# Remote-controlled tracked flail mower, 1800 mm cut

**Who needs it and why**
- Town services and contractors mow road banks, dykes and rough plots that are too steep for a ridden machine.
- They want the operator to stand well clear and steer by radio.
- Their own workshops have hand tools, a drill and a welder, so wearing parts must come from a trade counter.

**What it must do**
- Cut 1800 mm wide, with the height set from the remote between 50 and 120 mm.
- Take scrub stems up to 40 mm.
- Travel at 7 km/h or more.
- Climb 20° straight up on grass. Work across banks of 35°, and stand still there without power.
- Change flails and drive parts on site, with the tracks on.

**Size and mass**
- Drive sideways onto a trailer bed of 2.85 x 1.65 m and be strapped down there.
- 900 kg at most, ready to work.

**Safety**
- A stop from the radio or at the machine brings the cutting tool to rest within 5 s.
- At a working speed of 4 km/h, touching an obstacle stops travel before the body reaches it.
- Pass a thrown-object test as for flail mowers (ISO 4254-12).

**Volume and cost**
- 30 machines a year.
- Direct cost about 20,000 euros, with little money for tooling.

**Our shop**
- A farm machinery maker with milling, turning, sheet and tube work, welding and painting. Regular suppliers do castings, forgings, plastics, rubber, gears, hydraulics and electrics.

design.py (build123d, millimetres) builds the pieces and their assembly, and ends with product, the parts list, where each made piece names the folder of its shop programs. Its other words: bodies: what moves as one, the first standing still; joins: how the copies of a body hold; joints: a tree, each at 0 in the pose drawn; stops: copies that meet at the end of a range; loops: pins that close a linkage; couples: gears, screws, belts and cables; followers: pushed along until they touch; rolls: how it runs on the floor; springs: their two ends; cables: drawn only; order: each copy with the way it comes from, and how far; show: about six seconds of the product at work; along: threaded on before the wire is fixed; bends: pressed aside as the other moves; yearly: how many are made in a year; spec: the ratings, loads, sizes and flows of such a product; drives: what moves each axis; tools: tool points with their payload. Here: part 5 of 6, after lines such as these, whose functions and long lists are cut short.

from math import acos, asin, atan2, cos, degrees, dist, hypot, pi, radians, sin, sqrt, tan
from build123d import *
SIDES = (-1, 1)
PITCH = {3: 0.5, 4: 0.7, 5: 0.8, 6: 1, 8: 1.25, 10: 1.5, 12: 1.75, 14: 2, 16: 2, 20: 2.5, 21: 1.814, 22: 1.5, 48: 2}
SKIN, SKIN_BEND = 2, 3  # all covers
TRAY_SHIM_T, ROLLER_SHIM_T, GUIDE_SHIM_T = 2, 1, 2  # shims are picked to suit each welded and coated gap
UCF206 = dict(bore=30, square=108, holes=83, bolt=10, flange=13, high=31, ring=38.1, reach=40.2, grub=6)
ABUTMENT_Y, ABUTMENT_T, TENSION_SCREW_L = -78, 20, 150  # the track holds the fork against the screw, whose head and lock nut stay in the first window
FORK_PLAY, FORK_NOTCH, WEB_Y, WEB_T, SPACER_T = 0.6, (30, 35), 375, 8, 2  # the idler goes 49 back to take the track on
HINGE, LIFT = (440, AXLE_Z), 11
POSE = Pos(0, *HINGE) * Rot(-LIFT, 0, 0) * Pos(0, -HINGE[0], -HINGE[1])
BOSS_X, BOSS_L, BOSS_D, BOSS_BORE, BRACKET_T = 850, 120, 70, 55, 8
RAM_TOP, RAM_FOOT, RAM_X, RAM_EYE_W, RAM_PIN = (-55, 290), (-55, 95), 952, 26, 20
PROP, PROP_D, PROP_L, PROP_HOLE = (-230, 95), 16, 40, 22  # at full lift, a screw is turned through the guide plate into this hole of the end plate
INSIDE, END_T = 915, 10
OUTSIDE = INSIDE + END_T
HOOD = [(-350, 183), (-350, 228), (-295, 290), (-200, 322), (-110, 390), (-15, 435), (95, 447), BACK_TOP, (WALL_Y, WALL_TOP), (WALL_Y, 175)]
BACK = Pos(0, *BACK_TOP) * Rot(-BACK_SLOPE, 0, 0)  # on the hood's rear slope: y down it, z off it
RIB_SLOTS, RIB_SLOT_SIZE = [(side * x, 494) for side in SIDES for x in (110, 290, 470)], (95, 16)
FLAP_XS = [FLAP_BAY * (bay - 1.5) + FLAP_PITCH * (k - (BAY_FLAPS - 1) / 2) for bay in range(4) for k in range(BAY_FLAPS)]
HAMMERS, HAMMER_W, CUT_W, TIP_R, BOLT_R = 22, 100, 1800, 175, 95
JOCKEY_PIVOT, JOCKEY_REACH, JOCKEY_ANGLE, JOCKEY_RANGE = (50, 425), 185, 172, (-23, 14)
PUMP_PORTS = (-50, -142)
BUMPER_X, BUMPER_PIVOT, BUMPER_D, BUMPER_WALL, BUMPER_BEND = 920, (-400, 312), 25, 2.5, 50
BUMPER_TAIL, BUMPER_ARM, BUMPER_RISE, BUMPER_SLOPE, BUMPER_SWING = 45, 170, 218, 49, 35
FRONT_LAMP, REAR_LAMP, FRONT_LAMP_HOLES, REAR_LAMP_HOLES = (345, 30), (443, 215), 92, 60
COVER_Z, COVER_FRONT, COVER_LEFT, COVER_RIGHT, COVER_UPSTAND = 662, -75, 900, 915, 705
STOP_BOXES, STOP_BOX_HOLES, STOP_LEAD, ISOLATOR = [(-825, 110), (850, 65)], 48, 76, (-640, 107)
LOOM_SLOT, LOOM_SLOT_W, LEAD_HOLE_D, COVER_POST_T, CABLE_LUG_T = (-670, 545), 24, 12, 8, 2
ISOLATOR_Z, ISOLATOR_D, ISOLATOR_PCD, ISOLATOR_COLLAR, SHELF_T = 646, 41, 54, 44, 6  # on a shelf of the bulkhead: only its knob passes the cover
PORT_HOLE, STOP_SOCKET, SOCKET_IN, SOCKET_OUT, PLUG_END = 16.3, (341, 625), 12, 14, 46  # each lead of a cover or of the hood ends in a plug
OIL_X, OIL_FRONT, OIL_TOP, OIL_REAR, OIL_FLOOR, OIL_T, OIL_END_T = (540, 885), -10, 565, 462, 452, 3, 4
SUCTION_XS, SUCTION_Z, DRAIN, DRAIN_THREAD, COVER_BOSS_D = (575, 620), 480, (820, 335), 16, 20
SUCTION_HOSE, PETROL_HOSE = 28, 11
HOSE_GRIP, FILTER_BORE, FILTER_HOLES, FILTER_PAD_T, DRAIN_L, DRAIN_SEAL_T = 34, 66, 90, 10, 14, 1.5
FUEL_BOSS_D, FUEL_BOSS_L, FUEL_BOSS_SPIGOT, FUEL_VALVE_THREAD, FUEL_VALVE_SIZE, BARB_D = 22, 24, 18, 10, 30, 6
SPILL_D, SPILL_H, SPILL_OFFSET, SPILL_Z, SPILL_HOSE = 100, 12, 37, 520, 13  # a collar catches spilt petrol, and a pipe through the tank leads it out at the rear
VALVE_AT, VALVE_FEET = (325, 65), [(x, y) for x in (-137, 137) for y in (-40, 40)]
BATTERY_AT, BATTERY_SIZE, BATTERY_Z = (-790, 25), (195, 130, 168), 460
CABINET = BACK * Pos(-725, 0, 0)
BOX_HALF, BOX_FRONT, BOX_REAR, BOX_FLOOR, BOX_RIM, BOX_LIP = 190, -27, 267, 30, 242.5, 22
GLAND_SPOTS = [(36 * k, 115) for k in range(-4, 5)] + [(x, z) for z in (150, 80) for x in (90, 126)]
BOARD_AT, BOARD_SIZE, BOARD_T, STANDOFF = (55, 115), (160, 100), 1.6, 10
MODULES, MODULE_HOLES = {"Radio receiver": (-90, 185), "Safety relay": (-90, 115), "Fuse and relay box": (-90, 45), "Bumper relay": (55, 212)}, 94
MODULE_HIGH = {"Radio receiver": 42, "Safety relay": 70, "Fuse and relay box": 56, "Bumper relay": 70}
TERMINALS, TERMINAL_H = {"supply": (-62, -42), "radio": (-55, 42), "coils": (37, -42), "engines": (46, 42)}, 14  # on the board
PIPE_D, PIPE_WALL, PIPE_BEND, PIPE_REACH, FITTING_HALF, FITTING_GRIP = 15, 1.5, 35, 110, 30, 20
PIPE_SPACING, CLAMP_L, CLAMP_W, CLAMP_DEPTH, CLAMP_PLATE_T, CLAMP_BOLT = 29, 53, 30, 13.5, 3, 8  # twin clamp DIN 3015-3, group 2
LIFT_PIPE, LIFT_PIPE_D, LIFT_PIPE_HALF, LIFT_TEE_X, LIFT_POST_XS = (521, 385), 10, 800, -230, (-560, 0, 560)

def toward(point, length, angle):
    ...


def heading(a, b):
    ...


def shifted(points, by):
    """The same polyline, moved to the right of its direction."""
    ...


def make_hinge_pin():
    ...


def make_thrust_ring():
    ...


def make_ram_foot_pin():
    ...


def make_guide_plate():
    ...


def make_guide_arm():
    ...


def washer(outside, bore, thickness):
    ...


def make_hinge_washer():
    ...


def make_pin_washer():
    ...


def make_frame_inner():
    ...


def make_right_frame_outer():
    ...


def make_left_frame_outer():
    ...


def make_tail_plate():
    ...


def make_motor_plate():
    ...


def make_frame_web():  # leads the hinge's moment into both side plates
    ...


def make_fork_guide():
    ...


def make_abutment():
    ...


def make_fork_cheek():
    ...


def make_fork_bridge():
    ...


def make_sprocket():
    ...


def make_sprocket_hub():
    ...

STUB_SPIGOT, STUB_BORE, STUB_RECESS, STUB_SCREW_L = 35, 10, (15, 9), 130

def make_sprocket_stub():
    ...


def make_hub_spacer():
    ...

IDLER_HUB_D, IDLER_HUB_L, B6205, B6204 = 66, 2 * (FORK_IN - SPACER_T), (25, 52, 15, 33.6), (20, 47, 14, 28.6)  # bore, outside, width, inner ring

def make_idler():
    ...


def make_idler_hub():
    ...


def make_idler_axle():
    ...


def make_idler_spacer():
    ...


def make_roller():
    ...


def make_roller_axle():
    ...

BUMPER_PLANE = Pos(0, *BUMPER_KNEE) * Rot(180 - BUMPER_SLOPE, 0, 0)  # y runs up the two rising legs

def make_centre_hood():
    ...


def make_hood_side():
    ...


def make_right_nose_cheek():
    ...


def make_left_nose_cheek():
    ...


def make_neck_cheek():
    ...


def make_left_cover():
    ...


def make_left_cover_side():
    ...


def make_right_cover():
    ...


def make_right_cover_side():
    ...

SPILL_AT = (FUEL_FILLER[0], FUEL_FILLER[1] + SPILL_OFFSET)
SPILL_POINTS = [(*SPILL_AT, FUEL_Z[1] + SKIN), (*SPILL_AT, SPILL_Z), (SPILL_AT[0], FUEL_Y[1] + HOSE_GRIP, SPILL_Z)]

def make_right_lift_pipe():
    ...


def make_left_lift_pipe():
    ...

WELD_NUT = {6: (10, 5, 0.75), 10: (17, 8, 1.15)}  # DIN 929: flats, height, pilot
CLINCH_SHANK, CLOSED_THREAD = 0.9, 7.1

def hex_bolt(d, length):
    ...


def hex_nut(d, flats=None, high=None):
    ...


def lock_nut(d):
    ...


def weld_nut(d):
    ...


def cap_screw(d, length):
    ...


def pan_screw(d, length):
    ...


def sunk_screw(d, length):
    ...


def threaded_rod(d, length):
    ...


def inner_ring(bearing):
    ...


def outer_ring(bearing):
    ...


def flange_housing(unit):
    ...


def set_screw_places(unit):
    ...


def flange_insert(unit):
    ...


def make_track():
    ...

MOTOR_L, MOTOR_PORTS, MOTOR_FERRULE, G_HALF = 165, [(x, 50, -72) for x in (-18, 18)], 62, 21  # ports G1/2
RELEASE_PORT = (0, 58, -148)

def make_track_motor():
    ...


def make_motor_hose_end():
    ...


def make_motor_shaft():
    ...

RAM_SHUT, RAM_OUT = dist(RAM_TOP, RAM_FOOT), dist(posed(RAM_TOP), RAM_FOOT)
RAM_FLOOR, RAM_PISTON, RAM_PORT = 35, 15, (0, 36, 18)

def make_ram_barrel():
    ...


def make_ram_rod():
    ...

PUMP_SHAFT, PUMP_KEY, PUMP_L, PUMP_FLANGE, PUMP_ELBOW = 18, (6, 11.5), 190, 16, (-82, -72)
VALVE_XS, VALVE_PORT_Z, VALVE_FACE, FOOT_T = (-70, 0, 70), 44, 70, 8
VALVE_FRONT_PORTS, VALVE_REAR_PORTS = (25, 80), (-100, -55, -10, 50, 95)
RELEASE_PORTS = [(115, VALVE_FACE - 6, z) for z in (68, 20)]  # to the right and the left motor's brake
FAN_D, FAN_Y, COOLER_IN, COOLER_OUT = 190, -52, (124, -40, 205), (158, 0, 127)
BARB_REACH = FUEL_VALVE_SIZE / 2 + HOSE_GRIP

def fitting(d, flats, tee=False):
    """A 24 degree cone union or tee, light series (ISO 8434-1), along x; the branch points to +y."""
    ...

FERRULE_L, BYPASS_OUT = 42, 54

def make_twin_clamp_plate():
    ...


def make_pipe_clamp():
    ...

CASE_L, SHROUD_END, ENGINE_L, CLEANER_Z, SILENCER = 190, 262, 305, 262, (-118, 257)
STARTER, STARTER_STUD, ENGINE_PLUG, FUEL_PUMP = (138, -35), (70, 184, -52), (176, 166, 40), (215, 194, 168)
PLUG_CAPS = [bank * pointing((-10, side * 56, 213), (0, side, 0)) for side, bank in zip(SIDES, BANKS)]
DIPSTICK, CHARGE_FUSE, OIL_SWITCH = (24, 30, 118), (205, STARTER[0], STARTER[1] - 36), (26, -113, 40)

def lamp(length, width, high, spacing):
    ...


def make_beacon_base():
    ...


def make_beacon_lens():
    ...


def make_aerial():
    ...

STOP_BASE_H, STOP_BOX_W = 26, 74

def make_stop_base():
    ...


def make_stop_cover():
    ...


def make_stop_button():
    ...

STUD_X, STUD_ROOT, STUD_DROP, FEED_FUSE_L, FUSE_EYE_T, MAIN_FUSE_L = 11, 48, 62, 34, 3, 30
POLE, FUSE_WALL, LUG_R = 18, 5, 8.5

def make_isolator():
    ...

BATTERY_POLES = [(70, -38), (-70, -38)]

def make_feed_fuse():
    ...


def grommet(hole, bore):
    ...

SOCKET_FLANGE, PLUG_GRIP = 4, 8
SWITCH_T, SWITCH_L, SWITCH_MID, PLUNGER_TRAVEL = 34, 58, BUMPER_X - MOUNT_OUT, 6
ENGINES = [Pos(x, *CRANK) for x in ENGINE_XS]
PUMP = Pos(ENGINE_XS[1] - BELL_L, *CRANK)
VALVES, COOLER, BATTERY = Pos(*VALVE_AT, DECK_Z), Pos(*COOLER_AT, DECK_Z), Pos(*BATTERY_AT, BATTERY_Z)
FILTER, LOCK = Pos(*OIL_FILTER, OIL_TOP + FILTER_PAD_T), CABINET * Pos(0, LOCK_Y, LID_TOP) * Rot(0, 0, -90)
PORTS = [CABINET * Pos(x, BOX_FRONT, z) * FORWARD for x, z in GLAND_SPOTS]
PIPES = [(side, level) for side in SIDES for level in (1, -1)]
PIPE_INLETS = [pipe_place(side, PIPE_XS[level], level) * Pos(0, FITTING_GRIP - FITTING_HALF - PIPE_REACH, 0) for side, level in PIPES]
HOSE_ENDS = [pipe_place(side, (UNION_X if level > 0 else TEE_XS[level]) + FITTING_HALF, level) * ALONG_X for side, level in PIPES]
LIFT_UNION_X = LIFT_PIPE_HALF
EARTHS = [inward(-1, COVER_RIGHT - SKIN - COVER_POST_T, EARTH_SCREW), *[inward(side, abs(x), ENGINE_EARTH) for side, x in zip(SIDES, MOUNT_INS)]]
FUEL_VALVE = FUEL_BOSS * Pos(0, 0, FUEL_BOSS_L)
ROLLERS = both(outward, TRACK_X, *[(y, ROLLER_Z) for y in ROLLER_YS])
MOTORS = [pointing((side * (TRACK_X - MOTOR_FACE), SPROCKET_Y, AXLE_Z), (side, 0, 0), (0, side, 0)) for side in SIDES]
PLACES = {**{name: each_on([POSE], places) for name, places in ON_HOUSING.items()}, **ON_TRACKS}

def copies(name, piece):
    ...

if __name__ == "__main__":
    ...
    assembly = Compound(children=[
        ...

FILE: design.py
        *copies("Twin clamp plate", make_twin_clamp_plate()),  # Twin clamp plate
        *copies("Twin clamp screw", hex_bolt(CLAMP_BOLT, 40)),  # Twin clamp screw
        *copies("Right lift pipe", make_right_lift_pipe()),  # Right lift pipe
        *copies("Left lift pipe", make_left_lift_pipe()),  # Left lift pipe
        *copies("Lift tee", fitting(LIFT_PIPE_D, 19, tee=True)),  # Lift tee
        *copies("Lift union", fitting(LIFT_PIPE_D, 19)),  # Lift union
        *copies("Pipe clamp", make_pipe_clamp()),  # Pipe clamp
        *copies("Pipe clamp screw", hex_bolt(6, 30)),  # Pipe clamp screw
        *copies("Centre hood", make_centre_hood()),  # Centre hood
        *copies("Hood side", make_hood_side()),  # Hood side
        *copies("Right nose cheek", make_right_nose_cheek()),  # Right nose cheek
        *copies("Left nose cheek", make_left_nose_cheek()),  # Left nose cheek
        *copies("Neck cheek", make_neck_cheek()),  # Neck cheek
        *copies("Front lamp", lamp(112, 28, 13, FRONT_LAMP_HOLES)),  # Front lamp
        *copies("Rear lamp", lamp(78, 22, 12, REAR_LAMP_HOLES)),  # Rear lamp
        *copies("Beacon base", make_beacon_base()),  # Beacon base
        *copies("Beacon lens", make_beacon_lens()),  # Beacon lens
        *copies("Aerial", make_aerial()),  # Aerial
        *copies("Aerial nut", hex_nut(12, 17, 4)),  # Aerial nut
        *copies("Lamp screw", pan_screw(4, 14)),  # Lamp screw
        *copies("Lamp nut", lock_nut(4)),  # Lamp nut
        *copies("Right cover", make_right_cover()),  # Right cover
        *copies("Right cover side", make_right_cover_side()),  # Right cover side
        *copies("Left cover", make_left_cover()),  # Left cover
        *copies("Left cover side", make_left_cover_side()),  # Left cover side
        *copies("Cover screw", hex_bolt(6, 12)),  # Cover screw
        *copies("Stop base", make_stop_base()),  # Stop base
        *copies("Stop cover", make_stop_cover()),  # Stop cover
        *copies("Stop button", make_stop_button()),  # Stop button
        *copies("Stop screw", pan_screw(4, 12)),  # Stop screw
        *copies("Isolator", make_isolator()),  # Isolator
        *copies("Isolator screw", pan_screw(4, 12)),  # Isolator screw
        *copies("Feed fuse", make_feed_fuse()),  # Feed fuse
        *copies("Stud lug", washer(2 * LUG_R, 8.4, CABLE_LUG_T)),  # Stud lug
        *copies("Stud nut", hex_nut(8)),  # Stud nut
        *copies("Lead grommet", grommet(LEAD_HOLE_D, 8)),  # Lead grommet
        *copies("Frame inner", make_frame_inner()),  # Frame inner
        *copies("Right frame outer", make_right_frame_outer()),  # Right frame outer
        *copies("Left frame outer", make_left_frame_outer()),  # Left frame outer
        *copies("Tail plate", make_tail_plate()),  # Tail plate
        *copies("Motor plate", make_motor_plate()),  # Motor plate
        *copies("Frame web", make_frame_web()),  # Frame web
        *copies("Fork guide", make_fork_guide()),  # Fork guide
        *copies("Abutment", make_abutment()),  # Abutment
        *copies("Hinge pin", make_hinge_pin()),  # Hinge pin
        *copies("Thrust ring", make_thrust_ring()),  # Thrust ring
        *copies("Hinge washer", make_hinge_washer()),  # Hinge washer
        *copies("Hinge screw", hex_bolt(12, 30)),  # Hinge screw
        *copies("Ram foot pin", make_ram_foot_pin()),  # Ram foot pin
        *copies("Foot pin washer", make_pin_washer()),  # Foot pin washer
        *copies("Foot pin screw", hex_bolt(8, 20)),  # Foot pin screw
        *copies("Ram barrel", make_ram_barrel()),  # Ram barrel
        *copies("Ram rod", make_ram_rod()),  # Ram rod
        *copies("Guide plate", make_guide_plate()),  # Guide plate
        *copies("Guide arm", make_guide_arm()),  # Guide arm
        *copies("Prop screw", hex_bolt(PROP_D, PROP_L)),  # Prop screw
        *copies("Prop nut", hex_nut(PROP_D)),  # Prop nut
        *copies("Fork cheek", make_fork_cheek()),  # Fork cheek
        *copies("Fork bridge", make_fork_bridge()),  # Fork bridge
        *copies("Tension screw", hex_bolt(20, TENSION_SCREW_L)),  # Tension screw
        *copies("Tension nut", hex_nut(20)),  # Tension nut
        *copies("Idler", make_idler()),  # Idler
        *copies("Idler hub", make_idler_hub()),  # Idler hub
        *copies("Idler screw", hex_bolt(10, 30)),  # Idler screw
        *copies("Idler axle", make_idler_axle()),  # Idler axle
        *copies("Idler inner ring", inner_ring(B6205)),  # Idler inner ring
        *copies("Idler outer ring", outer_ring(B6205)),  # Idler outer ring
        *copies("Idler spacer", make_idler_spacer()),  # Idler spacer
        *copies("Axle screw", sunk_screw(10, 25)),  # Axle screw
        *copies("Roller", make_roller()),  # Roller
        *copies("Roller axle", make_roller_axle()),  # Roller axle
        *copies("Roller inner ring", inner_ring(B6204)),  # Roller inner ring
        *copies("Roller outer ring", outer_ring(B6204)),  # Roller outer ring
        *copies("Roller spacer", washer(28, 20.2, SPACER_T)),  # Roller spacer
        *copies("Roller shim", washer(28, 13, ROLLER_SHIM_T)),  # Roller shim
        *copies("Roller bolt", hex_bolt(12, 140)),  # Roller bolt
        *copies("Roller washer", washer(37, 13, 3)),  # Roller washer
        *copies("Roller nut", lock_nut(12)),  # Roller nut
        *copies("Sprocket", make_sprocket()),  # Sprocket
        *copies("Sprocket hub", make_sprocket_hub()),  # Sprocket hub
        *copies("Sprocket screw", hex_bolt(10, 30)),  # Sprocket screw
        *copies("Sprocket stub", make_sprocket_stub()),  # Sprocket stub
        *copies("Stub screw", cap_screw(8, STUB_SCREW_L)),  # Stub screw
        *copies("Hub spacer", make_hub_spacer()),  # Hub spacer
        *copies("Tail bearing housing", flange_housing(UCF206)),  # Tail bearing housing
        *copies("Tail bearing insert", flange_insert(UCF206)),  # Tail bearing insert
        *copies("Tail bearing screw", hex_bolt(10, 30)),  # Tail bearing screw
        *copies("Tail nut", weld_nut(10)),  # Tail nut
        *copies("Tail set screw", threaded_rod(6, 8)),  # Tail set screw
        *copies("Track motor", make_track_motor()),  # Track motor
        *copies("Motor hose end", make_motor_hose_end()),  # Motor hose end
        *copies("Motor shaft", make_motor_shaft()),  # Motor shaft
        *copies("Motor screw", cap_screw(12, 30)),  # Motor screw
        *copies("Track", make_track()),  # Track
    ])


# ---------------------------------------------------------------- the product

S235, S355, DC01, C45 = "mild steel S235", "structural steel S355", "steel DC01", "steel C45"
CASE_STEEL, FREE_STEEL, WEAR_STEEL = "case-hardening steel 16MnCr5", "free-cutting steel 11SMnPb30", "wear steel 450 HB"
ALLOY_STEEL, POM, SPRING = "alloy steel 42CrMo4", "acetal (POM)", "stainless spring steel 301"
GREEN, BLACK, YELLOW, ZINC, RUBBER = "#4aa63c paint", "#1d1d1f paint", "#f2b50f paint", "zinc steel", "black rubber"
ENGINE = "Briggs & Stratton Vanguard 23 HP V-twin petrol engine 17.2 kW 3600 rpm, with silencer, 12 V starter, 20 A alternator with 30 A charge fuse, and throttle and choke solenoids"
PUMP_UNIT = "double gear pump 2 x 6.3 cm3, 14 MPa, group 2"
MOTOR_UNIT = "orbital hydraulic motor 160 cm3, 300 N m at 14 MPa, SAE A flange, with spring-applied brake 480 N m, its release port and its towing screw"
BRAKE_UNIT = "spring-applied disc brake on its own sealed bearing, 45 N m, 36 kJ a stop, 3600 rpm, release coil 12 V 55 W, IP66, 35 bore"
RAM_UNIT = "single-acting hydraulic cylinder 32/25 x 94 with spherical eyes, 14 MPa"
VALVE_UNIT = ("valve block for two fixed pump sections, each with a three-way bypass compensator 0.7 MPa, a relief 14 MPa, a proportional 4/3 valve open to tank at centre, "
              "two counterbalance valves and a brake shuttle; one load-sensed lift valve with pilot check")
COOLER_UNIT = "oil cooler with its fan motor 12 V 80 W, 50 C thermostat, 85 C cut-out and finger guard"
STOP_UNIT = "emergency stop button in a box, 2 NC, 12 V 6 A"
SWITCH_UNIT = "roller plunger safety limit switch, 2 NC positive opening, 1 mm pre-travel, 12 V 6 A, IP67"
JOCKEY_UNIT = "flat idler pulley 150 x 50 on sealed ball bearings, 17 bore"
BEACON_UNIT = "amber LED beacon 12 V 9 W"
IDLER_BEARING, ROLLER_BEARING = "sealed ball bearing 6205-2RS", "sealed ball bearing 6204-2RS"
HINGE_UNIT, LOCK_UNIT = "enclosure hinge with 90 degree stop", "quarter-turn lock, 22 mm"


def made(folder, material, finish):
    return {"folder": folder, "material": material, "finish": finish}


def bought(name, material, finish, grams, *threads):
    return {"bought": name, "material": material, "finish": finish, "grams": grams, **({"threads": list(threads)} if threads else {})}


def thread(d, start, end, male=False, pitch=None):
    return {"male": male, "d": d, "pitch": pitch or PITCH[d], "from": list(start), "to": list(end)}


def set_threads(unit):
    return [thread(unit["grub"], at.position, (at * Pos(0, 0, -8)).position) for at in set_screw_places(unit)]


def bought_weld_nut(d, grams):
    return bought(f"hexagon weld nut DIN 929 M{d}", S235, "steel", grams, thread(d, (0, 0, -WELD_NUT[d][2]), (0, 0, WELD_NUT[d][1])))


def bought_closed_nut(d):
    return bought(f"closed-end self-clinching nut M{d}", "steel", ZINC, 2, thread(d, (0, 0, -CLINCH_SHANK), (0, 0, CLOSED_THREAD)))


def bought_socket(name):
    return bought(name, "brass", "chrome", 18, thread(16, (0, 0, 0), (0, 0, -SOCKET_IN), True, 1.5), thread(12, (0, 0, SOCKET_FLANGE), (0, 0, SOCKET_OUT), True, 1))


def bought_plug(name):
    return bought(name, "PA6", "black plastic", 14, thread(12, (0, 0, SOCKET_OUT - PLUG_GRIP), (0, 0, SOCKET_OUT), pitch=1))


def n(name, *numbers):
    """The names of these copies of a piece, or of all its copies."""
    return [f"{name}-{k}" for k in numbers or range(1, len(PLACES[name]) + 1)]


def all_of(*names):
    return [copy for name in names for copy in n(name)]


def half_of(k, *names):
    """The copies on the right (1) or on the left (2)."""
    return [copy for name in names for copy in n(name)[(k - 1) * len(PLACES[name]) // 2:k * len(PLACES[name]) // 2]]


def place_of(copy):
    name, _, number = copy.rpartition("-")
    return PLACES[name][int(number) - 1]


def spot(place, *point):
    return [round(v, 3) + 0 for v in (place * Pos(*point or (0, 0, 0))).position]


def way_of(place, *direction):
    return [round(v, 6) + 0 for v in (place * Pos(*direction)).position - place.position]


def put(names, way, travel):
    return [{"put": names, "from": list(way), "travel": travel}]


def fit(names, travel, sign=1):
    """Steps that bring copies in along their own z axes."""
    steps = {}
    for copy in names:
        steps.setdefault(tuple(way_of(place_of(copy), 0, 0, sign)), []).append(copy)
    return [step for way, some in steps.items() for step in put(some, way, travel)]


def group(name, first, *steps):
    return [{"group": name, "steps": [{"put": first}, *[step for some in steps for step in some]]}]


def joined(kind, first, others):
    return [[first, other, kind] for other in others]


def paired(kind, firsts, seconds):
    return [[a, b, kind] for a, b in zip(firsts, seconds)]


UP, DOWN, REAR, FRONT = (way_of(POSE, *way) for way in ((0, 0, 1), (0, 0, -1), (0, 1, 0), (0, -1, 0)))
OFF_SLOPE, DOWN_THE_LEGS, RIGHT, LEFT = way_of(POSE * BACK, 0, 0, 1), way_of(POSE * BUMPER_PLANE, 0, -1, 0), [-1, 0, 0], [1, 0, 0]
DOWN_SLOPE = way_of(POSE * BACK, 0, 1, 0)
HANDS = [(1, "right", RIGHT, LEFT), (2, "left", LEFT, RIGHT)]  # copy number, name, outward, inward
ENGINE_PARTS = ("Engine block", "Crankshaft", "Engine shroud", "Silencer", "Oil filter", "Oil cap", "Oil switch", "Plug cap", "Dipstick", "Charge fuse")
FRAME_PARTS = ("Frame inner", "Tail plate", "Tail nut", "Motor plate", "Frame web", "Fork guide", "Abutment", "Hinge pin", "Thrust ring", "Hinge washer", "Hinge screw", "Ram foot pin", "Foot pin washer",
               "Foot pin screw", "Guide plate", "Guide arm", "Prop screw", "Prop nut", "Fork cheek", "Fork bridge", "Tension screw", "Tension nut", "Idler axle", "Idler inner ring", "Idler spacer",
               "Axle screw", "Roller axle", "Roller inner ring", "Roller spacer", "Roller shim", "Roller bolt", "Roller washer", "Roller nut", "Tail bearing housing", "Tail bearing screw", "Track motor", "Motor screw", "Motor hose end", "Track")

bodies = {f"{hand} track": half_of(k, *FRAME_PARTS) + n(f"{hand.title()} frame outer") for k, hand, *_ in HANDS}
joints = [
    {"name": "height right", "type": "hinge", "on": "right track", "moves": "housing", "at": [-BOSS_X - BOSS_L / 2, *HINGE], "axis": LEFT, "range": [0, LIFT]},
    {"name": "height left", "type": "hinge", "on": "housing", "moves": "left track", "at": [BOSS_X + BOSS_L / 2, *HINGE], "axis": RIGHT, "range": [0, LIFT]},
]


def turns(name, on, members, axis=LEFT, at=None, **more):
    """A body of these copies, on a hinge of the same name through the first one's origin."""
    bodies[name] = members
    joints.append({"name": name, "type": "hinge", "on": on, "moves": name, "at": at or spot(place_of(members[0])), "axis": axis, **more})


loops, couples, drives = [], [], []
for k, hand, out, _ in HANDS:
    track, sprocket, plunger = f"{hand} track", f"{hand} sprocket", f"{hand} ram rod"
    turns(sprocket, track, half_of(k, "Sprocket", "Sprocket hub", "Sprocket screw", "Sprocket stub", "Stub screw", "Hub spacer", "Tail bearing insert", "Tail set screw", "Motor shaft"))
    turns(f"{hand} idler", track, half_of(k, "Idler", "Idler hub", "Idler screw", "Idler outer ring"))
    couples.append({"follows": f"{hand} idler", "drive": sprocket, "between": [f"Idler-{k}", f"Sprocket-{k}"], "belt": f"Track-{k}"})
    for j, r in enumerate(range(3 * k - 2, 3 * k + 1), 1):
        turns(f"{hand} roller {j}", track, n("Roller", r) + n("Roller outer ring", 2 * r - 1, 2 * r), at=spot(ROLLERS[r - 1]))
        couples.append({"follows": f"{hand} roller {j}", "drive": sprocket, "between": [f"Roller-{r}", f"Sprocket-{k}"], "belt": f"Track-{k}"})
    turns(f"{hand} ram", "housing", n("Ram barrel", k))
    bodies[plunger] = n("Ram rod", k)
    joints.append({"name": plunger, "type": "slide", "on": f"{hand} ram", "moves": plunger, "at": spot(place_of(f"Ram barrel-{k}"), 0, 0, 140),
                   "axis": way_of(place_of(f"Ram rod-{k}"), 0, 0, 1), "range": [round(RAM_SHUT - RAM_OUT, 2), 0]})
    loops.append({"between": [plunger, track], "at": spot(place_of(f"Ram rod-{k}")), "axis": LEFT})
    # 160 cm3 at 14 MPa and 85%: 303 N m; 22 L/min gives 132 rpm, 8 km/h. On grass the 3.7 kN of both climb 22 degrees: steeper banks are mown across.
    # A motor's springs close its brake as soon as its valve centres and drains the release hose; 40 degrees ask 411 of its 480 N m.
    # Ram: 804 mm2 at 14 MPa, 0.49 m from the hinge; its own ends stop the lift
    drives += [{"joint": sprocket, "by": [f"Track motor-{k}", f"Motor shaft-{k}"], "rated": 300, "peak": 300, "speed": 790, "brake": True},
               {"joint": f"height {hand}", "by": [f"Ram barrel-{k}", f"Ram rod-{k}"], "rated": 5000, "peak": 5000, "speed": 4}]
turns("rotor", "housing", all_of("Rotor tube", "Rotor end disc", "Rotor inner disc", "Drive stub", "Rotor stub", "Hammer lug", "Hammer bush", "Hammer bolt", "Hammer washer", "Hammer nut",
                                 "Rotor bearing insert", "Rotor set screw", "Pulley key", "Rotor pulley", "Brake key", "Brake hub", "Brake washer", "Brake screw")
      + ["Pulley washer-1", "Pulley screw-1"], RIGHT)
for k in range(1, HAMMERS + 1):
    turns(f"hammer {k}", "rotor", n("Hammer", k), RIGHT, slack=True)
for k in range(1, len(FLAP_XS) + 1):
    turns(f"flap {k}", "housing", n("Flap", k), slack=True)
turns("mowing engine", "housing", ["Crankshaft-1", "Clutch-1", "Pulley washer-2", "Pulley screw-2"], RIGHT)
turns("jockey", "housing", all_of("Jockey hub", "Jockey arm", "Jockey bush", "Jockey axle", "Jockey race", "Race washer", "Race screw") + n("Spring peg", 2), range=list(JOCKEY_RANGE), holds_by="load")
turns("jockey wheel", "jockey", n("Jockey wheel"), RIGHT)
turns("travel engine", "housing", ["Crankshaft-2", "Coupling-1", "Pump shaft-1"], RIGHT)
turns("fan", "housing", n("Fan"), REAR)
turns("bumper", "housing", all_of("Bumper hoop", "Bumper arm", "Bumper rail", "Bumper wing", "Spring tab", "Bumper cam", "Tube cap"), RIGHT, spot(POSE, 0, *BUMPER_PIVOT), range=[0, BUMPER_SWING])
turns("cabinet lid", "housing", all_of("Hinge lid half", "Cabinet lid", "Lid gasket", "Lock body", "Lock nut"), RIGHT, range=[0, 90], after={"cabinet lock": 90},
      holds_by=["Lock tongue-1", "Cabinet shell-1"])
turns("cabinet lock", "cabinet lid", all_of("Lock spindle", "Lock tongue", "Tongue washer", "Tongue screw"), [-v for v in OFF_SLOPE], holds_by=["Lock body-1", "Lock spindle-1"])
bodies["switch plunger"] = n("Switch plunger")
joints.append({"name": "switch plunger", "type": "slide", "on": "housing", "moves": "switch plunger", "at": spot(place_of("Switch plunger-1")), "axis": REAR, "range": [0, PLUNGER_TRAVEL]})
bodies["housing"] = [copy for copy in all_of(*PLACES) if not any(copy in members for members in bodies.values())]
couples.append({"follows": "rotor", "drive": "mowing engine", "between": ["Rotor pulley-1", "Clutch-1"], "belt": "Belt-1"})
couples.append({"follows": "jockey wheel", "drive": "mowing engine", "between": ["Jockey wheel-1", "Clutch-1"], "belt": "Belt-1", "crossed": True})
drives += [{"joint": f"{job} engine", "by": [f"Engine block-{k}", f"Crankshaft-{k}"], "rated": 46, "peak": 46, "speed": 21600} for k, job in ((1, "mowing"), (2, "travel"))]
drives.append({"joint": "fan", "by": ["Oil cooler-1", "Fan-1"], "rated": 0.2, "peak": 0.4, "speed": 16800})

# Plates are MAG-welded, 2 mm sheet and thin pipe TIG, nuts by projection; the seams of the tanks and the cabinet are tight all round.
# The welded rotor is straightened, its journals are ground, and it is spun and trimmed with weld-on weights; the weights are left out
# Screws without a lock nut are set with medium thread locker; the hammers' bolts are grade 10.9, all others 8.8
joins = [
    *joined("weld", "Rotor hood-1", all_of("Front hood", "End plate", "Counter knife", "Rear rib", "Rear lug", "Tie eye", "Bulkhead", "Battery tray", "Cover post", "Cabinet rail",
                                           "Screw pad", "Boss bracket")),
    *joined("weld", "Battery tray-1", n("Strap nut")),
    *paired("weld", n("Hinge boss"), n("Boss bracket")),
    *joined("weld", "Front hood-1", all_of("End plate", "Counter knife", "Rod hanger", "Eye pad", "Outer cheek", "Inner cheek", "Battery tray")),
    *joined("weld", "Rear rib-1", all_of("Rear lug", "Right pipe post", "Left pipe post", "Lift pipe post")),
    *joined("weld", "Deck-1", n("Bulkhead")), ["Bulkhead-1", "Isolator shelf-1", "weld"], ["End plate-2", "Brake stay-1", "weld"],
    *[join for k in (1, 2) for join in joined("weld", f"End plate-{k}", half_of(k, "Ram rib"))],
    *joined("weld", "Rotor tube-1", all_of("Rotor end disc", "Rotor inner disc", "Hammer lug")),
    *joined("weld", "Drive stub-1", half_of(1, "Rotor end disc", "Rotor inner disc")),
    *joined("weld", "Rotor stub-1", half_of(2, "Rotor end disc", "Rotor inner disc")),
    *joined("weld", "Case back-1", all_of("Case post", "Case floor", "Case stay") + n("Spring peg", 1)), ["Case floor-1", "Lower post-1", "weld"],
    *joined("weld", "Jockey arm-1", all_of("Jockey hub", "Jockey axle") + n("Spring peg", 2)), *joined("press", "Jockey hub-1", n("Jockey bush")),
    ["Case band-1", "Case side-1", "weld"], ["Lower band-1", "Case floor-1", "weld"],
    *joined("weld", "Bumper hoop-1", all_of("Bumper arm", "Bumper rail", "Bumper wing")),
    *paired("weld", n("Bumper arm"), n("Spring tab")), ["Tube cap-2", "Bumper cam-1", "weld"],
    *paired("weld", all_of("Bumper arm", "Bumper wing"), n("Tube cap")),
    *paired("clamp", n("Suction pipe"), n("Suction clip")), *joined("clamp", "Fuel valve-1", n("Petrol clip")),
    *joined("weld", "Oil tank shell-1", all_of("Oil tank floor", "Oil tank inner end", "Oil tank outer end", "Oil neck", "Suction pipe", "Filter pad", "Drain boss")),
    *joined("weld", "Oil tank floor-1", all_of("Oil tank inner end", "Oil tank outer end")),
    *joined("weld", "Oil tank outer end-1", all_of("Cover boss", "Gauge nut")),
    *joined("weld", "Fuel tub-1", all_of("Fuel lid", "Fuel end", "Fuel boss")), ["Fuel boss-1", "Fuel pipe-1", "weld"],
    *joined("weld", "Fuel lid-1", all_of("Fuel end", "Fuel neck", "Spill collar", "Spill pipe")), ["Fuel tub-1", "Spill pipe-1", "weld"], ["Spill pipe-1", "Spill clip-1", "clamp"],
    *joined("weld", "Cabinet shell-1", n("Cabinet side")),
    *joined("press", "Cabinet shell-1", all_of("Standoff", "Lid hinge nut", "Module nut")),
    *joined("press", "Lower band-1", n("Band nut", 1, 2)), *joined("press", "Case band-1", n("Band nut", 3, 4, 6)), ["Lower side-1", "Band nut-5", "press"],
    ["Case side-1", "Band nut-7", "press"], *joined("press", "Case floor-1", n("Hatch nut")),
    *joined("weld", "Cabinet lid-1", n("Hinge lid half")),
    ["Cabinet lid-1", "Lid gasket-1", "glue"], ["Battery strap-1", "Strap pad-1", "glue"],
    *joined("weld", "Centre hood-1", all_of("Hood side", "Right nose cheek", "Left nose cheek", "Neck cheek")),
    ["Right cover-1", "Right cover side-1", "weld"], ["Left cover-1", "Left cover side-1", "weld"],
    *paired("press", n("Hinge boss") * 2, n("Hinge bush")),
    *[join for wheel, hub in (("Idler", "Idler hub"), ("Roller", "Roller")) for j in (0, 1)
      for join in paired("press", n(hub), n(f"{wheel} outer ring")[j::2]) + paired("press", n(f"{wheel} axle"), n(f"{wheel} inner ring")[j::2])],
    *[join for k, upper, lower in ((1, 1, 2), (2, 3, 4)) for join in (
        *joined("crimp", f"Pipe elbow-{k}", n("Pipe union", upper) + n("Pipe tee", upper)), *joined("crimp", f"Long elbow-{k}", n("Pipe union", lower) + n("Pipe tee", lower)),
        *joined("crimp", f"Motor pipe-{k}", n("Pipe tee", upper) + n("Pipe union", k + 4)), *joined("crimp", f"Bypass valve-{k}", n("Pipe tee", upper, lower)),
        *paired("crimp", n("Hose end", upper, lower), n("Pipe union", k + 4) + n("Pipe tee", lower)),
        *joined("clamp", f"Motor pipe-{k}", half_of(k, "Twin clamp half")), *joined("clamp", f"Long elbow-{k}", half_of(k, "Twin clamp half")))],
    *joined("crimp", "Right lift pipe-1", ["Lift tee-1", "Lift union-1"]), *joined("crimp", "Left lift pipe-1", ["Lift tee-1", "Lift union-2"]),
    *joined("clamp", "Right lift pipe-1", n("Pipe clamp", 1)), *joined("clamp", "Left lift pipe-1", n("Pipe clamp", 2, 3)),
]
for k, hand, *_ in HANDS:
    outer = f"{hand.title()} frame outer-1"
    joins += [
        *joined("weld", f"End plate-{k}", half_of(k, "Hinge boss", "Ram top pin", "Guide pin")),
        *joined("press", f"Cabinet side-{k}", half_of(k, "Plate nut")),
        *joined("weld", f"Tail plate-{k}", half_of(k, "Tail nut")),
        *joined("weld", f"Frame inner-{k}", [outer, *half_of(k, "Motor plate", "Frame web", "Fork guide", "Abutment", "Hinge pin", "Ram foot pin", "Guide arm")]),
        *joined("weld", outer, half_of(k, "Tail plate", "Frame web", "Fork guide", "Abutment", "Ram foot pin")),
        [f"Motor plate-{k}", f"Hinge pin-{k}", "weld"], [f"Guide arm-{k}", f"Guide plate-{k}", "weld"],
        *joined("weld", f"Fork bridge-{k}", half_of(k, "Fork cheek")),
    ]


def wheel_group(name, wheel, hub, r, out, inward_way, *more):
    """An axle in its two bearings, pressed into a hub."""
    rings = lambda j: [f"{wheel} inner ring-{j}", f"{wheel} outer ring-{j}"]
    return group(name, n(hub, r), put(n(f"{wheel} axle", r), out, 120), put(rings(2 * r - 1), inward_way, 30), put(rings(2 * r), out, 30),
                 put(n(f"{wheel} spacer", 2 * r - 1), inward_way, 10), put(n(f"{wheel} spacer", 2 * r), out, 10), *more)


def track_unit(k, hand, out, inn):
    mine, front, rear = lambda *names: half_of(k, *names), [0, -1, 0], [0, 1, 0]
    rollers = range(3 * k - 2, 3 * k + 1)
    return [
        *[step for r in rollers for step in wheel_group(f"roller set {r}", "Roller", "Roller", r, out, inn)],
        *wheel_group(f"{hand} idler wheel", "Idler", "Idler hub", k, out, inn, put(mine("Idler"), out, 80), fit(mine("Idler screw"), 35)),
        *group(f"{hand} fork", mine("Fork bridge"), put(n("Fork cheek", 2 * k - 1), RIGHT, 20), put(n("Fork cheek", 2 * k), LEFT, 20),
               put([f"@{hand} idler wheel"], front, 220), fit(mine("Axle screw"), 30)),
        *group(f"{hand} tensioner", mine("Tension screw"), put(mine("Tension nut"), front, 130)),
        *group(f"{hand} motor", mine("Track motor", "Motor shaft"), fit(mine("Hub spacer"), 50)),
        *group(f"{hand} sprocket wheel", mine("Sprocket hub"), put(mine("Sprocket"), out, 50), fit(mine("Sprocket screw"), 35)),
        *group(f"{hand} tail", mine("Tail plate"), fit(mine("Tail nut"), 10)),
        *group(f"{hand} track unit", mine("Frame inner"), put(mine("Motor plate"), inn, 20), put(mine("Hinge pin"), inn, 30), put(mine("Frame web", "Fork guide", "Abutment"), out, 20),
               put(mine("Ram foot pin"), inn, 130), put(mine("Guide arm"), inn, 20), put(mine("Guide plate"), inn, 20), put(n(f"{hand.title()} frame outer"), out, 130),
               put([f"@{hand} tail"], out, 20), put([f"@{hand} fork"], front, 640), [{"put": [f"@{hand} tensioner"], "path": [[0, TENSION_SCREW_L, 0], [0, 0, -200]]}],
               *[put([f"@roller set {r}"], [0, 0, -1], 90) for r in rollers], put(mine("Roller shim"), [0, 0, -1], 60),
               fit(mine("Roller bolt"), 145), fit(mine("Roller washer"), 30), fit(mine("Roller nut"), 30),
               fit(mine("Prop screw"), 45), fit(mine("Prop nut"), 36),
               put([f"@{hand} sprocket wheel"], rear, 300), put([f"@{hand} motor"], inn, 60), fit(mine("Motor screw"), 35), fit(mine("Motor hose end"), 20),
               fit(mine("Sprocket stub"), 90), fit(mine("Stub screw"), STUB_SCREW_L + 5),
               fit(mine("Tail bearing housing", "Tail bearing insert"), 50), fit(mine("Tail bearing screw"), 35), fit(mine("Tail set screw"), 12),
               fit(mine("Thrust ring"), 140, -1), [{"put": mine("Track"), "in_place": "wound"}]),  # it is endless, and is levered over the retracted idler
        *put([f"@{hand} track unit"], out, 140),
    ]


def pipe_run(k, hand, out, inn):
    upper, lower = 2 * k - 1, 2 * k
    cap, base = half_of(k, "Twin clamp half")
    rear, forward = way_of(place_of(cap), 0, 1, 0), way_of(place_of(base), 0, 1, 0)
    return [
        *group(f"{hand} upper line", n("Motor pipe", k), put(n("Pipe tee", upper), inn, 25), put(n("Pipe union", k + 4), out, 25), put(n("Pipe elbow", k), inn, 25),
               put(n("Pipe union", upper), forward, 25), put(n("Hose end", upper), out, 25)),
        *group(f"{hand} lower line", n("Long elbow", k), put(n("Pipe tee", lower), out, 25), put(n("Pipe union", lower), forward, 25), put(n("Hose end", lower), out, 25)),
        *group(f"{hand} pipes", [base], put([f"@{hand} upper line"], rear, 20), put([f"@{hand} lower line"], rear, 20), put([cap], rear, 20)),
        *put([f"@{hand} pipes"], rear, 220), *fit(n("Twin clamp plate", k), 10), *fit(n("Twin clamp screw", k), 45), *put(n("Bypass valve", k), rear, 25),
    ]


def engine_set(k, hand, *more):
    return [*group(f"{hand} engine", half_of(k, *ENGINE_PARTS), put(n(f"{hand.title()} tray"), DOWN, 30), fit(half_of(k, "Engine screw"), 30), *more),
            *put([f"@{hand} engine"], UP, 200), *put(n("Tray shim", k), FRONT, 220), *fit(half_of(k, "Tray washer"), 10), *fit(half_of(k, "Tray screw"), 25)]


def blanking(k, out):
    return put(n("Plate gasket", k), out, 20) + put(n("Blanking plate", k), out, 20) + fit(half_of(k, "Plate screw"), 15)


def cover_set(k, hand, out):
    return [*group(f"{hand} cover", n(f"{hand.title()} cover"), put(n(f"{hand.title()} cover side"), out, 20),
                   fit(half_of(k, "Stop base", "Stop cover", "Stop button"), 20), fit(half_of(k, "Stop screw"), 15), fit(n("Lead grommet", k), 10)), *put([f"@{hand} cover"], UP, 260)]


order = [
    {"put": n("Rotor hood")},
    *fit(n("Screw pad"), 10),
    *put(n("Front hood"), FRONT, 60), *fit(n("Eye pad"), 15),
    *group("battery tray", n("Battery tray"), fit(n("Strap nut"), 10)),
    *put(all_of("Counter knife", "Rod hanger"), DOWN, 340),
    *put(all_of("Outer cheek", "Inner cheek", "Bulkhead", "Cover post", "Cabinet rail", "Rear rib"), UP, 200), *put(["@battery tray"], UP, 200),
    *put(n("Boss bracket"), FRONT, 30),
    *put(all_of("Rear lug", "Tie eye"), REAR, 60),
    *put(all_of("Deck", "Right pipe post", "Left pipe post", "Lift pipe post"), UP, 270),
    *[step for k, _, out, _ in HANDS for step in put(n("End plate", k), out, 40) + put(half_of(k, "Ram rib"), out, 20)], *put(n("Brake stay"), LEFT, 20), *put(n("Isolator shelf"), RIGHT, 20),
    *fit(all_of("Hinge boss", "Ram top pin", "Guide pin"), 90),
    *fit(n("Hinge bush"), 40, -1), *fit(n("Hinge seal", 1, 3), 10, -1), *fit(n("Hinge seal", 2, 4), 10), *fit(n("Grease nipple"), 10),
    *put(n("Wear liner"), DOWN, 380), *fit(n("Liner screw"), 20),
    *fit(n("Eye bolt"), 25),
    *put(n("Flap"), [0, 0, -1], 60), *fit(n("Flap rod"), 2 * OUTSIDE + 5), *fit(n("Rod washer"), 10), *fit(n("Rod screw"), 20),
    *put(n("Curtain"), REAR, 30), *put(n("Curtain strip"), REAR, 30), *fit(n("Curtain bolt"), 25),

    *[step for k, stub, out in ((1, "Drive stub", RIGHT), (2, "Rotor stub", LEFT)) for step in group(f"stub {k}", n(stub), put(n("Rotor inner disc", k), out, 260))],
    *[step for k in range(1, HAMMERS + 1) for step in group(f"flail {k}", n("Hammer", k), fit(n("Hammer bush", k), 45))],
    *group("rotor", n("Rotor tube"), put(["@stub 1"], RIGHT, 150), put(["@stub 2"], LEFT, 150), fit(n("Rotor end disc"), 140),
           *[put(n("Hammer lug", 2 * k - 1, 2 * k), way_of(place_of(f"Hammer-{k}"), 1, 0, 0), 60) for k in range(1, HAMMERS + 1)],
           *[put([f"@flail {k}"], way_of(place_of(f"Hammer-{k}"), 1, 0, 0), 45) + fit(n("Hammer bolt", k), 82) + fit(n("Hammer washer", k), 25) + fit(n("Hammer nut", k), 25)
             for k in range(1, HAMMERS + 1)]),
    *fit(n("Rotor bearing bolt"), 55), *put(["@rotor"], DOWN, 340),
    *[step for k, _, out, _ in HANDS for step in put(n("Slot cover", k), out, 110)],
    *[step for k in (1, 2) for step in fit(half_of(k, "Rotor bearing housing", "Rotor bearing insert"), 100)],
    *fit(n("Rotor bearing nut"), 25), *fit(n("Rotor set screw"), 12),
    *[step for k, _, out, _ in HANDS for step in put(half_of(k, "Ram barrel", "Ram rod"), out, 60)], *fit(n("Top pin washer"), 10), *fit(n("Top pin screw"), 25),
    *put(n("Brake key"), REAR, 12), *fit(all_of("Brake hub", "Brake body"), 45), *fit(n("Brake washer"), 40), *fit(n("Brake screw"), 75),

    *[{"put": [copy], "path": [way_of(place_of(copy), 0, 0, 15), way_of(POSE, 0, 0, 400)]} for copy in all_of("Earth lug", "Earth screw")],
    *engine_set(1, "right"),
    *engine_set(2, "left", fit(n("Coupling"), 90), fit(n("Bell housing"), 140), fit(n("Bell screw"), 35), put(all_of("Pump", "Pump shaft"), RIGHT, 45), fit(n("Pump screw"), 35)),
    *group("bumper", n("Bumper hoop"), put(n("Bumper rail"), DOWN_THE_LEGS, 30), put(n("Bumper arm"), DOWN_THE_LEGS, 30),
           put(n("Bumper wing", 1), RIGHT, 20), put(n("Bumper wing", 2), LEFT, 20), put(n("Spring tab"), DOWN, 20), fit(n("Tube cap"), 10), put(n("Bumper cam"), REAR, 20),
           fit(n("Bumper sleeve"), 30, -1)),

    *group("gauge end", n("Oil tank outer end"), fit(n("Gauge nut"), 10)),
    *group("tank top", n("Oil tank shell"), put(n("Suction pipe"), REAR, 45), fit(all_of("Oil neck", "Filter pad", "Drain boss"), 20)),
    *group("oil tank", n("Oil tank floor"), put(["@tank top"], UP, 60), put(n("Oil tank inner end"), RIGHT, 40), put(["@gauge end"], LEFT, 40),
           fit(n("Cover boss"), 20), fit(n("Suction clip"), 30, -1), fit(n("Drain seal"), 10), fit(n("Drain plug"), 25), fit(n("Thermometer"), 75), fit(n("Return filter"), 150), fit(n("Unit screw", 9, 10), 20)),
    *put(["@oil tank"], UP, 300), *fit(n("Tank screw"), 20), *fit(n("Level gauge"), 20), *fit(n("Gauge screw"), 35),
    *group("fuel tank", n("Fuel tub"), fit(n("Fuel boss"), 10), put(n("Fuel pipe"), REAR, 45), put(n("Spill pipe"), FRONT, 45), put(n("Fuel lid"), UP, 20),
           put(n("Fuel end", 1), RIGHT, 20), put(n("Fuel end", 2), LEFT, 20), fit(all_of("Fuel neck", "Spill collar"), 20), fit(n("Fuel valve"), 15), fit(all_of("Petrol clip", "Spill clip"), 30, -1)),
    *group("valves", n("Valve block"), fit(n("Valve coil"), 15)), *put(["@fuel tank"], UP, 270), *put(["@valves"], UP, 270),
    *group("battery", n("Battery"), fit(n("Main fuse"), 25), fit(n("Pole screw"), 15)), *put(["@battery"], UP, 270),
    *group("strap", n("Battery strap"), put(n("Strap pad"), DOWN, 20)), *put(["@strap"], UP, 190),
    *put(all_of("Oil cooler", "Fan"), UP, 270), *fit(all_of("Foot screw", "Strap screw") + n("Unit screw")[:8], 20),

    *fit(n("Isolator"), 70), *fit(n("Isolator screw"), 15), *fit(n("Feed fuse"), 20, -1), *fit(n("Stud lug"), 20), *fit(n("Stud nut"), 15),
    *fit(n("Socket", 3), 15), *fit(n("Gland nut")[-1:], 10), *fit(all_of("Fuel cap", "Breather cap"), 20),

    *[step for k, hand, *_ in HANDS for step in group(f"{hand} cabinet side", n("Cabinet side", k), fit(half_of(k, "Plate nut"), 5))],
    *group("cabinet", n("Cabinet shell"), fit(n("Standoff"), 15, -1), fit(all_of("Lid hinge nut", "Module nut"), 5),
           put(["@right cabinet side"], RIGHT, 20), put(["@left cabinet side"], LEFT, 20), blanking(2, LEFT),
           fit(all_of("Gland", "Aerial socket") + n("Socket", 1, 2), 15), fit(n("Gland nut")[:-1], 12),
           fit(all_of("Valve board", *MODULES), 220), fit(all_of("Board screw", "Module screw"), 15)),
    *put(["@cabinet"], OFF_SLOPE, 250), *fit(n("Cabinet screw"), 15),
    *group("lid", n("Cabinet lid"), *[put(half_of(k, "Hinge lid half", "Hinge frame half"), DOWN_SLOPE, 20) for k in (1, 2)], fit(n("Lid gasket"), 40, -1),
           fit(all_of("Lock body", "Lock spindle"), 20), fit(n("Lock nut"), 16)),
    *put(["@lid"], OFF_SLOPE, 60), *fit(n("Lid hinge screw"), 12),
    *[{"put": n(name), "path": [[round(88 * -v, 3) for v in OFF_SLOPE], [round(90 * v, 3) for v in DOWN_SLOPE], [-240, 0, 0]]} for name in ("Lock tongue", "Tongue washer", "Tongue screw")],
    *blanking(1, RIGHT),
    *group("lift pipe", n("Lift tee"), fit(all_of("Right lift pipe", "Left lift pipe"), 25), put(n("Pipe clamp", 1), RIGHT, 260), put(n("Pipe clamp", 2), LEFT, 820),
           put(n("Pipe clamp", 3), LEFT, 260), put(n("Lift union", 1), RIGHT, 25), put(n("Lift union", 2), LEFT, 25)),
    *put(["@lift pipe"], REAR, 80), *fit(n("Pipe clamp screw"), 35),
    *[step for hand in HANDS for step in pipe_run(*hand)],

    *group("hood", n("Centre hood"), put(n("Hood side", 1), RIGHT, 20), put(n("Hood side", 2), LEFT, 20), put(all_of("Right nose cheek", "Left nose cheek", "Neck cheek"), DOWN, 200),
           fit(all_of("Front lamp", "Rear lamp"), 20), fit(all_of("Beacon base", "Beacon lens"), 20), fit(n("Lamp screw"), 16), fit(n("Lamp nut"), 10),
           fit(n("Aerial"), 15), fit(n("Aerial nut"), 10)),
    *put(["@hood"], UP, 520),
    *fit(all_of("Plug", "Aerial plug"), 12), *cover_set(1, "right", RIGHT), *cover_set(2, "left", LEFT), *fit(n("Cover screw"), 15),

    *group("case back", n("Case back"), fit(n("Case post") + n("Spring peg", 1), 20), fit(n("Case stay"), 10), put(n("Case floor"), RIGHT, 20), fit(n("Lower post"), 10),
           put(n("Lower band"), RIGHT, 20), fit(n("Band nut", 1, 2) + n("Hatch nut"), 5)),
    *put(["@case back"], RIGHT, 110), *fit(n("Case back screw"), 20), *put(n("Case hatch"), RIGHT, 70), *fit(n("Hatch screw"), 10),
    *put(n("Pulley key"), REAR, 12), *fit(n("Rotor pulley"), 65),
    *fit(n("Clutch"), 90), *fit(n("Pulley washer"), 25), *fit(n("Pulley screw"), 35),
    *group("jockey", n("Jockey arm"), fit(all_of("Jockey hub", "Jockey axle") + n("Spring peg", 2), 50), fit(n("Jockey bush", 1), 25, -1), fit(n("Jockey bush", 2), 25),
           fit(n("Jockey sleeve"), 50), fit(all_of("Jockey race", "Jockey wheel"), 40), fit(n("Race washer"), 20), fit(n("Race screw"), 25)),
    *put(["@jockey"], RIGHT, 125), *fit(n("Jockey washer"), 10), *fit(n("Jockey screw"), 70), *put(n("Jockey spring"), UP, 150),
    *put(["@bumper"], FRONT, 120), *fit(n("Bumper washer"), 10), *fit(n("Bumper bolt"), 65), *fit(n("Bumper nut"), 16),
    *fit(n("Bumper stop"), 45), *fit(n("Bumper stop screw"), 45),
    *[step for k, _, out, _ in HANDS for step in put(n("Bumper spring", k), out, 30)],
    *put(all_of("Limit switch", "Switch plunger"), LEFT, 45), *fit(n("Switch screw"), 45),

    *fit(n("Guide shim"), 105), *fit(n("Guide pad", 1, 2), 105),
    *[step for hand in HANDS for step in track_unit(*hand)],
    *fit(all_of("Hinge washer", "Foot pin washer"), 10), *fit(all_of("Hinge screw", "Foot pin screw"), 32),
    *[step for name in (n("Guide pad", 3, 4), n("Spring seat"), n("Guide spring"), n("Spring cap"), n("Guide nut")) for step in fit(name, 80)],

    # The belt and its covers go on last, so that the belt is changed with the track unit in place
    {"put": n("Belt"), "in_place": "wound"},  # it is endless, and is laid onto the pulleys with the jockey wheel lifted and the engine slid back
    *group("upper case", n("Case band"), put(n("Case side"), RIGHT, 20), fit(n("Band nut", 3, 4, 6, 7), 5)), *put(["@upper case"], RIGHT, 125),
    *group("lower case", n("Lower side"), fit(n("Band nut", 5), 5)), {"put": ["@lower case"], "path": [[-21, 0, 0], [0, 0, 200], [-150, 0, 0]]},
    *fit(all_of("Case screw", "Band screw"), 18),
]


def route(d, finish, *corners, bend=None):
    """A hose or cable on the housing: straight from corner to corner of the level housing, and bent round each."""
    corners, through = [Vector(c) for c in corners], []
    ways = [(b - a).normalized() for a, b in zip(corners, corners[1:])]
    for corner, before, after in zip(corners, ways[:1] + ways, ways + ways[-1:]):
        half, radius = radians(before.get_angle(after)) / 2, bend or 3.6 * d
        if half < 1e-3:
            through.append((corner, before))
            continue
        crown = corner + (after - before).normalized() * (radius / cos(half) - radius)
        through += [(corner - before * radius * tan(half), before), *[(crown, (before + after).normalized())] * (half > 0.4), (corner + after * radius * tan(half), after)]
    return {"d": d, "finish": finish, "through": [["housing", spot(POSE, *at), way_of(POSE, *way)] for at, way in through]}


def level(place, *point):
    return tuple((place * Pos(*point or (0, 0, 0))).position)


MOTOR_LOOPS = [(0, 90), (70, 85), (0, 95), (70, 95)]  # the straight off the pipe, and the radius of the loop


def motor_hose(k):
    """From a pipe's end in a free loop down into the motor, so that it follows the lift: three arcs of one radius, up, over and back."""
    side, start, end = PIPES[k][0], spot(POSE * HOSE_ENDS[k], 0, 0, FERRULE_L), spot(PLACES["Motor hose end"][k], 0, 0, MOTOR_FERRULE)
    (lead, radius), track, drift = MOTOR_LOOPS[k], f"{HANDS[side > 0][1]} track", end[1] - start[1]
    first, last = (side * start[0] + lead, start[2] + radius), (side * end[0] + radius, end[2])
    middle = toward(first, 2 * radius, heading(first, last) - degrees(acos(dist(first, last) / (4 * radius))))
    up, back = heading(first, middle) + 90, 180 - heading(last, middle)
    length = lead + radius * radians(2 * up + 90 + 2 * back)

    def point(body, at, slope, turned):
        phase = pi * (lead + radius * radians(turned)) / length
        way = Vector(side * cos(radians(slope)), drift * pi * sin(phase) / (2 * length), sin(radians(slope))).normalized()
        return [body, spot(Pos(side * at[0], start[1] + drift * (1 - cos(phase)) / 2, at[1])), way_of(Pos(), *way)]
    over = [point(body, toward(middle, radius, slope + 90), slope, 2 * up - slope) for body, slope in (("housing", up), ("housing", 0), (track, -90), (track, -90 - back))]
    straight = [point("housing", toward(first, radius, -90), 0, 0)] * (lead > 0)
    return {"d": HOSE_D, "finish": RUBBER, "through": [["housing", start, [side, 0, 0]], *straight, *over, [track, end, [0, 0, -1]]]}


def release_hose(k, *corners):
    """From the valve block's shuttle to a motor's brake; its last loop is free, and follows the lift."""
    (x, y, z), motor = RELEASE_PORTS[k], POSE.inverse() * MOTORS[k] * Pos(*RELEASE_PORT)
    hose = route(10, RUBBER, level(VALVES, x, y, z), level(VALVES, x, 335, z), *corners, level(motor, 0, 75, 0), level(motor))
    hose["through"][-1][0] = f"{HANDS[k][1]} track"
    return hose


def ram_hose(side):
    x, port_y, run_z = side * RAM_X, RAM_TOP[0] + RAM_PORT[1], 340
    return route(13, RUBBER, (side * (LIFT_UNION_X + FITTING_HALF), *LIFT_PIPE), (x, *LIFT_PIPE), (x, 380, run_z), (x, port_y, run_z), (x, port_y, RAM_TOP[1] - RAM_PORT[2]))


def from_cabinet(k, target, high, reach=40):
    """The corners from a terminal in the cabinet, out through gland k."""
    x, z = GLAND_SPOTS[k]
    return [level(CABINET, *p) for p in (target, (*target[:2], high), (x, BOX_FRONT + 38, z), (x, BOX_FRONT - 25 - reach, z))]


def to_socket(k, target, high, d=6):
    """From a terminal in the cabinet to the back of the socket at spot k."""
    return route(d, RUBBER, *from_cabinet(k, target, high)[:-1], level(PORTS[k], 0, 0, -SOCKET_IN))


def from_plug(socket, reach):
    return [level(socket, 0, 0, PLUG_END + out) for out in (0, reach)]


def under_cabinet(k, target, high, reach, trough):
    """The corners from a terminal out through gland k, down the slope under the cabinet, and along the trough ahead of the rear rib."""
    x = level(PORTS[k])[0]
    return [*from_cabinet(k, target, high, reach), level(BACK, x, BOX_FRONT - 25 - reach, 7), (x, *trough), (OIL_X[0] - 110, *trough)]


def in_cabinet(start, end, high, d=5):
    return route(d, "grey plastic", *[level(CABINET, *p) for p in (start, (*start[:2], high), (*end[:2], high), end)])


def on_module(name, x, y=0):
    return MODULES[name][0] + x, MODULES[name][1] + y, BOX_FLOOR + SKIN + MODULE_HIGH[name]


def on_board(name, x=0):
    return BOARD_AT[0] + TERMINALS[name][0] + x, BOARD_AT[1] + TERMINALS[name][1], BOX_FLOOR + STANDOFF + BOARD_T + TERMINAL_H


def lamp_lead(lamp, x, depth=30):
    return [level(lamp, x, 0, -depth), level(lamp, x, 0, 0)]


def stop_lead(at, under):
    x, y, z = at[0], at[1] + STOP_LEAD, COVER_Z + 15
    return [(x, y, under), (x, y, z), (x, at[1] + STOP_BOX_W / 2 + 14, z)]


def engine_lead(k, point, back):
    return [level(ENGINES[k], *(Vector(point) + Vector(back))), level(ENGINES[k], *point)]


def fuel_line(k, *corners):
    (x, y, z), tail = level(ENGINES[k], *FUEL_PUMP), [level(FUEL_VALVE, SIDES[k] * (BARB_REACH + out), 0, FUEL_VALVE_SIZE / 2) for out in (0, 25)]
    return route(PETROL_HOSE, RUBBER, *tail, *corners, (x, y + 19, corners[-1][2]), (x, y + 19, z - 90), (x, y, z - 25), (x, y, z))


def on_engine(k):
    """The leads to its plug caps, its oil cooler's hoses, its oil pressure switch's lead, and the charge lead from its regulator through the fuse to the starter's battery stud."""
    along = lambda d, finish, *corners: route(d, finish, *[level(ENGINES[k], *at) for at in corners])
    x, y, z = CHARGE_FUSE
    return [*[along(7, RUBBER, level(cap, 32, 0, 7.5), level(cap, 70, 0, 7.5), (CASE_L, side * 172, 120)) for side, cap in zip(SIDES, PLUG_CAPS)],
            along(12, RUBBER, (60, -122, 26), (105, -155, 34), (150, -155, 8)),
            along(12, RUBBER, (92, -96, -80), (104, -155, -84), (150, -155, -78)),
            along(2, "grey plastic", Vector(OIL_SWITCH) + (0, -7, 33), (26, -134, 70), (36, -146, 50), (100, -136, 46), (CASE_L, -132, 42)),
            along(5, RED, (236, 112, -78), (250, y, z - 16), (x + 14, y, z - 16)),
            along(5, RED, (x - 14, y, z - 16), (STARTER_STUD[0] + 14, STARTER_STUD[1], z - 16), (STARTER_STUD[0] + 14, *STARTER_STUD[1:]))]


def valve_port(x, side):
    return level(VALVES, x, side * VALVE_FACE, VALVE_PORT_Z)


def coil_plug(k, x):
    column, side = COILS[k]
    return level(VALVES, VALVE_XS[column] + side * x, side * 62, 158)


HOSE_D, RED, BEHIND_TANK, BEFORE_TANK = 22, "#b3201c plastic", 237, -79
FUSES, RELAY, RADIO, TRIP = "Fuse and relay box", "Safety relay", "Radio receiver", "Bumper relay"
COILS = [(0, 1), (1, 1), (2, 1), (2, -1), (1, -1), (0, -1)]
INLETS = [[level(inlet, 0, -FITTING_HALF - back, 0) for back in (reach, 0)] for inlet, reach in zip(PIPE_INLETS, (211, 193, 55, 45))]
CONDUIT = [(INSIDE + END_T / 2, y, z) for y, z, _ in shifted(HOOD, -18)[7:3:-1]]  # on the left end plate's crest
PLUS, MINUS = [level(BATTERY, x, y, BATTERY_SIZE[2] + POLE / 2) for x, y in BATTERY_POLES]
STUD_IN, STUD_OUT = [(ISOLATOR[0] + side * STUD_X, ISOLATOR[1], ISOLATOR_Z - STUD_DROP) for side in SIDES]
EARTH, FEED = level(EARTHS[0], 0, 0, 5), (STUD_OUT[0] - LUG_R, STUD_OUT[1] + FEED_FUSE_L - 7, ISOLATOR_Z - STUD_ROOT - 4)

# Oil: tank -> suction hoses -> double pump (2 x 22 L/min, 14 MPa) -> valve block -> pipes -> motor hoses, and -> lift pipe -> rams;
#   valve block -> cooler -> return filter -> tank. Each compensator spills what its section's spools don't take, 0.7 MPa over the load:
#   0.5 kW of heat at a standstill and 2.3 kW at 4 km/h, against the cooler's 4 kW; the starter cranks against 1.4 N m.
#   The counterbalance valves sit in the block, ahead of the bypass valves, and a shuttle ahead of them feeds each brake's release hose.
#   To tow, open both bypass valves and turn in both towing screws: each motor then drives its oil round through its bypass.
# All runs are tied to the housing; the ties, and the hose ends at pumps, valve block, cooler, filter, brakes and rams, are left out
hoses = [
    *[route(SUCTION_HOSE, "#cfc9a8 plastic", level(PUMP, x, *PUMP_ELBOW), level(PUMP, x, PUMP_ELBOW[0], -172), level(PUMP, x + 60, 85, -160),
            (tail, OIL_FRONT - 125, SUCTION_Z), (tail, OIL_FRONT - HOSE_GRIP, SUCTION_Z), bend=92) for x, tail in zip(PUMP_PORTS, SUCTION_XS[::-1])],
    *[route(HOSE_D, RUBBER, level(PUMP, x, 62, 0), level(PUMP, x, 110, 0), level(VALVES, port, -130, VALVE_PORT_Z), valve_port(port, -1))
      for x, port in zip(PUMP_PORTS, VALVE_FRONT_PORTS[::-1])],
    *[route(HOSE_D, RUBBER, valve_port(x, 1), (VALVE_AT[0] + x, BEHIND_TANK, z), (0, BEHIND_TANK, z), *inlet) for x, z, inlet in zip(VALVE_REAR_PORTS, (514, 486), INLETS)],
    *[route(HOSE_D, RUBBER, valve_port(x, 1), level(VALVES, x, 110, VALVE_PORT_Z), *inlet) for x, inlet in zip(VALVE_REAR_PORTS[:2:-1], INLETS[2:])],
    route(13, RUBBER, valve_port(VALVE_REAR_PORTS[2], 1), level(VALVES, VALVE_REAR_PORTS[2], 325, VALVE_PORT_Z), (LIFT_TEE_X, 390, LIFT_PIPE[1]), (LIFT_TEE_X, LIFT_PIPE[0] - FITTING_HALF, LIFT_PIPE[1])),
    route(HOSE_D, RUBBER, level(VALVES, -143, 0, VALVE_PORT_Z), level(VALVES, -240, 0, VALVE_PORT_Z), level(COOLER, COOLER_IN[0], -240, COOLER_IN[2]), level(COOLER, *COOLER_IN), bend=76),
    route(HOSE_D, RUBBER, level(COOLER, *COOLER_OUT), level(COOLER, 290, *COOLER_OUT[1:]), level(FILTER, -220, 0, 26), level(FILTER, -58, 0, 26), bend=200),
    *[motor_hose(k) for k in range(len(PIPES))],
    release_hose(0, (410, 460, 316), (-815, 460, 316)),
    release_hose(1, (455, 400, 385), (520, 476, 326), (730, 476, 326), (860, 530, 335)),
    *[ram_hose(side) for side in SIDES],
    route(SPILL_HOSE, RUBBER, SPILL_POINTS[-1], (SPILL_AT[0], 380, SPILL_Z), *[(SPILL_AT[0], RIB_SLOTS[0][1], z) for z in (370, 245)]),
    fuel_line(0, (-440, BEFORE_TANK, 452), (-560, BEFORE_TANK, 452)),
    fuel_line(1, (-100, BEFORE_TANK, 440), (700, BEFORE_TANK, 440)),
]

# One rail, 12 V: battery 32 Ah, charged by two 20 A alternators; minus on the housing,
#   and a braid from the housing to each engine block, all three at earth screws on bare metal.
#   Battery -> main fuse (200 A) -> isolator -> both starter solenoids, 35 mm2, 150 A while one cranks
#   Each alternator's regulator -> its own charge fuse (30 A) -> that starter's battery stud, 4 mm2, 20 A
#   Isolator -> feed fuse (40 A) -> fuse and relay box, 10 mm2, and from there:
#     each engine's loom, 15 A: ignition, starter solenoid, choke and throttle solenoids, a relay each; the petrol valve (0.7 A) opens with either ignition
#     rotor brake's coil, 7.5 A (4.6 A), through the mowing engine's ignition and throttle relays in series: the brake is open only while both are on
#     fan motor, through the cooler's thermostat, 10 A (6.7 A); on two more cores the cooler's cut-out drops the travel engine to idle at 85 C
#     beacon and four lamps, 3 A (1.5 A); radio receiver, safety relay and bumper relay, 3 A
#     safety relay's contacts -> valve board, 10 A -> six valve coils of 1.8 A by PWM, three at a time at most, and the eight engine relays of 0.13 A
#   Aerial -> coaxial lead -> receiver -> serial data to the valve board. Full throttle on the right engine frees the brake and closes the clutch; idle does the reverse.
#   From full throttle until 5 s after idle, the board gives each track motor 11 of its 22 L/min: 4 km/h.
#   Both stop buttons and the receiver's two stop contacts lie in series in the safety relay's two channels. Any one takes the power off the board:
#   the valves centre, the brakes of tracks and rotor close, the rams are held, both engines stop and the petrol valve shuts.
#   The bumper switch's two contacts, on four cores of their own, feed the bumper relay's two channels. Its contacts lie in the leads of the two forward coils
#   and of the mowing engine's ignition relay, so that the rotor is braked and the machine can still back off. The receiver's reset contact re-arms both relays.
#   The right stop button, the lamps and the aerial unplug at the cabinet's front. The left stop button unplugs at the left bulkhead, once its cover is raised on the lead's loop.
cables = hoses + [
    route(10, RED, (PLUS[0] + MAIN_FUSE_L, *PLUS[1:]), (STUD_IN[0], *PLUS[1:]), (STUD_IN[0], 30, 544), (*STUD_IN[:2], 544), STUD_IN),
